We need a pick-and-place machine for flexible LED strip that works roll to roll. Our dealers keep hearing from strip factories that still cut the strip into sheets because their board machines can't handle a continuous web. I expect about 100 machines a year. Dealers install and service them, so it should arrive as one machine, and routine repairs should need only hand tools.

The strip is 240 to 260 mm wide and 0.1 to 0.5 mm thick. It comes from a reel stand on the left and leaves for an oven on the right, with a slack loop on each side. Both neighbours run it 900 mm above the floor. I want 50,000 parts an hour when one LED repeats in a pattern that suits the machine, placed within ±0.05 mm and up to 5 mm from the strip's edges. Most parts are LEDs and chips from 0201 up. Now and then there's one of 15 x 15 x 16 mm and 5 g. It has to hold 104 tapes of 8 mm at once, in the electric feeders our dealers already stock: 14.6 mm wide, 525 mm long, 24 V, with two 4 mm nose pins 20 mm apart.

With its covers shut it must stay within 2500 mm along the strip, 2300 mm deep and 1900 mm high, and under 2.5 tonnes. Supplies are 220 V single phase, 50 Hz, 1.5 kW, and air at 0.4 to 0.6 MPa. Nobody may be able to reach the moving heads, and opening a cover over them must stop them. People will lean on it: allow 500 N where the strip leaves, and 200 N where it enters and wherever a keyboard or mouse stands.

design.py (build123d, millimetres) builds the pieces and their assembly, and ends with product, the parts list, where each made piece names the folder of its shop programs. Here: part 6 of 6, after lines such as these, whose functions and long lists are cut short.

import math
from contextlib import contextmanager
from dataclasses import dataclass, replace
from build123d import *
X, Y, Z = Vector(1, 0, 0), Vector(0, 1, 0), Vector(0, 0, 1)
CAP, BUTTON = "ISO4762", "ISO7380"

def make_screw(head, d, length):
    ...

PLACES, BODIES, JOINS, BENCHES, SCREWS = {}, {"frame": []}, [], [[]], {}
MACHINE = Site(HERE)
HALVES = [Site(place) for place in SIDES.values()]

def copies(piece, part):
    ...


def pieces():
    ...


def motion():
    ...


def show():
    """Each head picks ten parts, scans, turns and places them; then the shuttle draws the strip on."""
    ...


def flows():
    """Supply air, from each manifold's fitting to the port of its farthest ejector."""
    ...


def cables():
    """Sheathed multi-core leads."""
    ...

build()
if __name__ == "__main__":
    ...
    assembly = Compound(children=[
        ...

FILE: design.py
        *copies("Cap screw M2x8", make_screw(CAP, 2, 8)),  # Cap screw M2x8
        *copies("Cap screw M2.5x16", make_screw(CAP, 2.5, 16)),  # Cap screw M2.5x16
        *copies("Cap screw M3x8", make_screw(CAP, 3, 8)),  # Cap screw M3x8
        *copies("Cap screw M3x10", make_screw(CAP, 3, 10)),  # Cap screw M3x10
        *copies("Cap screw M3x16", make_screw(CAP, 3, 16)),  # Cap screw M3x16
        *copies("Cap screw M3x30", make_screw(CAP, 3, 30)),  # Cap screw M3x30
        *copies("Cap screw M3x35", make_screw(CAP, 3, 35)),  # Cap screw M3x35
        *copies("Cap screw M4x10", make_screw(CAP, 4, 10)),  # Cap screw M4x10
        *copies("Cap screw M4x12", make_screw(CAP, 4, 12)),  # Cap screw M4x12
        *copies("Cap screw M4x16", make_screw(CAP, 4, 16)),  # Cap screw M4x16
        *copies("Cap screw M4x20", make_screw(CAP, 4, 20)),  # Cap screw M4x20
        *copies("Cap screw M4x25", make_screw(CAP, 4, 25)),  # Cap screw M4x25
        *copies("Cap screw M4x30", make_screw(CAP, 4, 30)),  # Cap screw M4x30
        *copies("Cap screw M4x40", make_screw(CAP, 4, 40)),  # Cap screw M4x40
        *copies("Cap screw M4x60", make_screw(CAP, 4, 60)),  # Cap screw M4x60
        *copies("Cap screw M5x12", make_screw(CAP, 5, 12)),  # Cap screw M5x12
        *copies("Cap screw M5x16", make_screw(CAP, 5, 16)),  # Cap screw M5x16
        *copies("Cap screw M5x20", make_screw(CAP, 5, 20)),  # Cap screw M5x20
        *copies("Cap screw M5x25", make_screw(CAP, 5, 25)),  # Cap screw M5x25
        *copies("Cap screw M5x40", make_screw(CAP, 5, 40)),  # Cap screw M5x40
        *copies("Cap screw M5x45", make_screw(CAP, 5, 45)),  # Cap screw M5x45
        *copies("Cap screw M5x50", make_screw(CAP, 5, 50)),  # Cap screw M5x50
        *copies("Cap screw M6x16", make_screw(CAP, 6, 16)),  # Cap screw M6x16
        *copies("Cap screw M6x20", make_screw(CAP, 6, 20)),  # Cap screw M6x20
        *copies("Cap screw M6x25", make_screw(CAP, 6, 25)),  # Cap screw M6x25
        *copies("Cap screw M6x50", make_screw(CAP, 6, 50)),  # Cap screw M6x50
        *copies("Cap screw M8x20", make_screw(CAP, 8, 20)),  # Cap screw M8x20
        *copies("Cap screw M8x25", make_screw(CAP, 8, 25)),  # Cap screw M8x25
        *copies("Cap screw M8x30", make_screw(CAP, 8, 30)),  # Cap screw M8x30
        *copies("Cap screw M10x25", make_screw(CAP, 10, 25)),  # Cap screw M10x25
    ])

    product = {
        "name": "Twin-gantry LED strip pick-and-place machine",
        "yearly": 100,
        "pieces": pieces(),
        "bodies": BODIES,
        "joins": JOINS,
        **motion(),
        # 220 V 20 A: cord, isolator, breaker, filter, terminal blocks; feeds the PC and the two 24 V control supplies.
        # Earth: the cord's core to the right earth bar; from the two bars one lead each to walls, cover frame, bay panels, doors, leg covers and columns; a core in each 220 V lead.
        # 220 V 20 A switched: filter, two contactors in series, terminal blocks; feeds the two 48 V head supplies and seven servo drives (4 A, 12 A peak).
        #   Three a side drive both Y coils (12 A peak) and the X coil (10 A peak) and read their scales, by the motor and encoder cables of LOOM;
        #   the seventh drives the shuttle servo (3 A peak) by two cables through the deck. Springs lift the spindles.
        # 48 V 42 A a side: head supply, "head power", the Z and R drives, one lead a motor; the Z drive also runs the scan stage.
        #   All at their peak: 10 x 2.4 + 10 x 0.9 + 2.5 = 35.5 A, and 38.6 A on the left with the blower; 12 and 15 A at rated force.
        # 24 V 10 A a side: control supply; by "head control" the head drives' logic, the head board (ten ejector valves and vacuum switches) and the camera hub, which feeds
        #   its three cameras by PoE; four feeder boards, a lead each; valve island, pressure switch, fan, towers, monitors, buttons, feeder barriers and loop sensors by the I/O.
        # Stop, category 1: both stop switches and four hood switches, in two channels to the safety relay. Its instant contacts vent the dump valve and start the drives'
        #   quick stop (from 2 m/s, 60 mm and 0.06 s); 0.3 s later it takes all drives' torque off and drops both contactors, and with them the 48 V.
        #   If the mains fail, the dynamic brakes short the coils; the shock absorbers take an axis that arrives at full speed.
        # Data: PC, terminal blocks, drives and "head bus" on EtherCAT; a terminated RS-485 pair of its own to each head board and feeder board; "cameras" and monitors on the PC.
        # Air, 0.4 to 0.6 MPa: inlet, air unit, then "head air", and through the dump valve to the valve island for clamps and jaws.
        "cables": cables(),
        "order": BENCHES[0],
        "show": show(),
        "spec": {"size": [2240, 2070, 1650], "grams": 2200000, "volts": 220, "watts": 1500, "mates": [["Monitor bracket-1", "VESA 75"]], "flows": flows(),
                 "loads": [{"on": copy, "newtons": newtons, "way": list(way)} for copy, newtons, way in
                           (("Table plate-1", 500, -Z), ("Infeed ramp-1", 200, -Z), ("Keyboard tray-1", 200, -Z), ("Mouse shelf-1", 200, -Z), ("Monitor-1", 100, Y))]},
    }
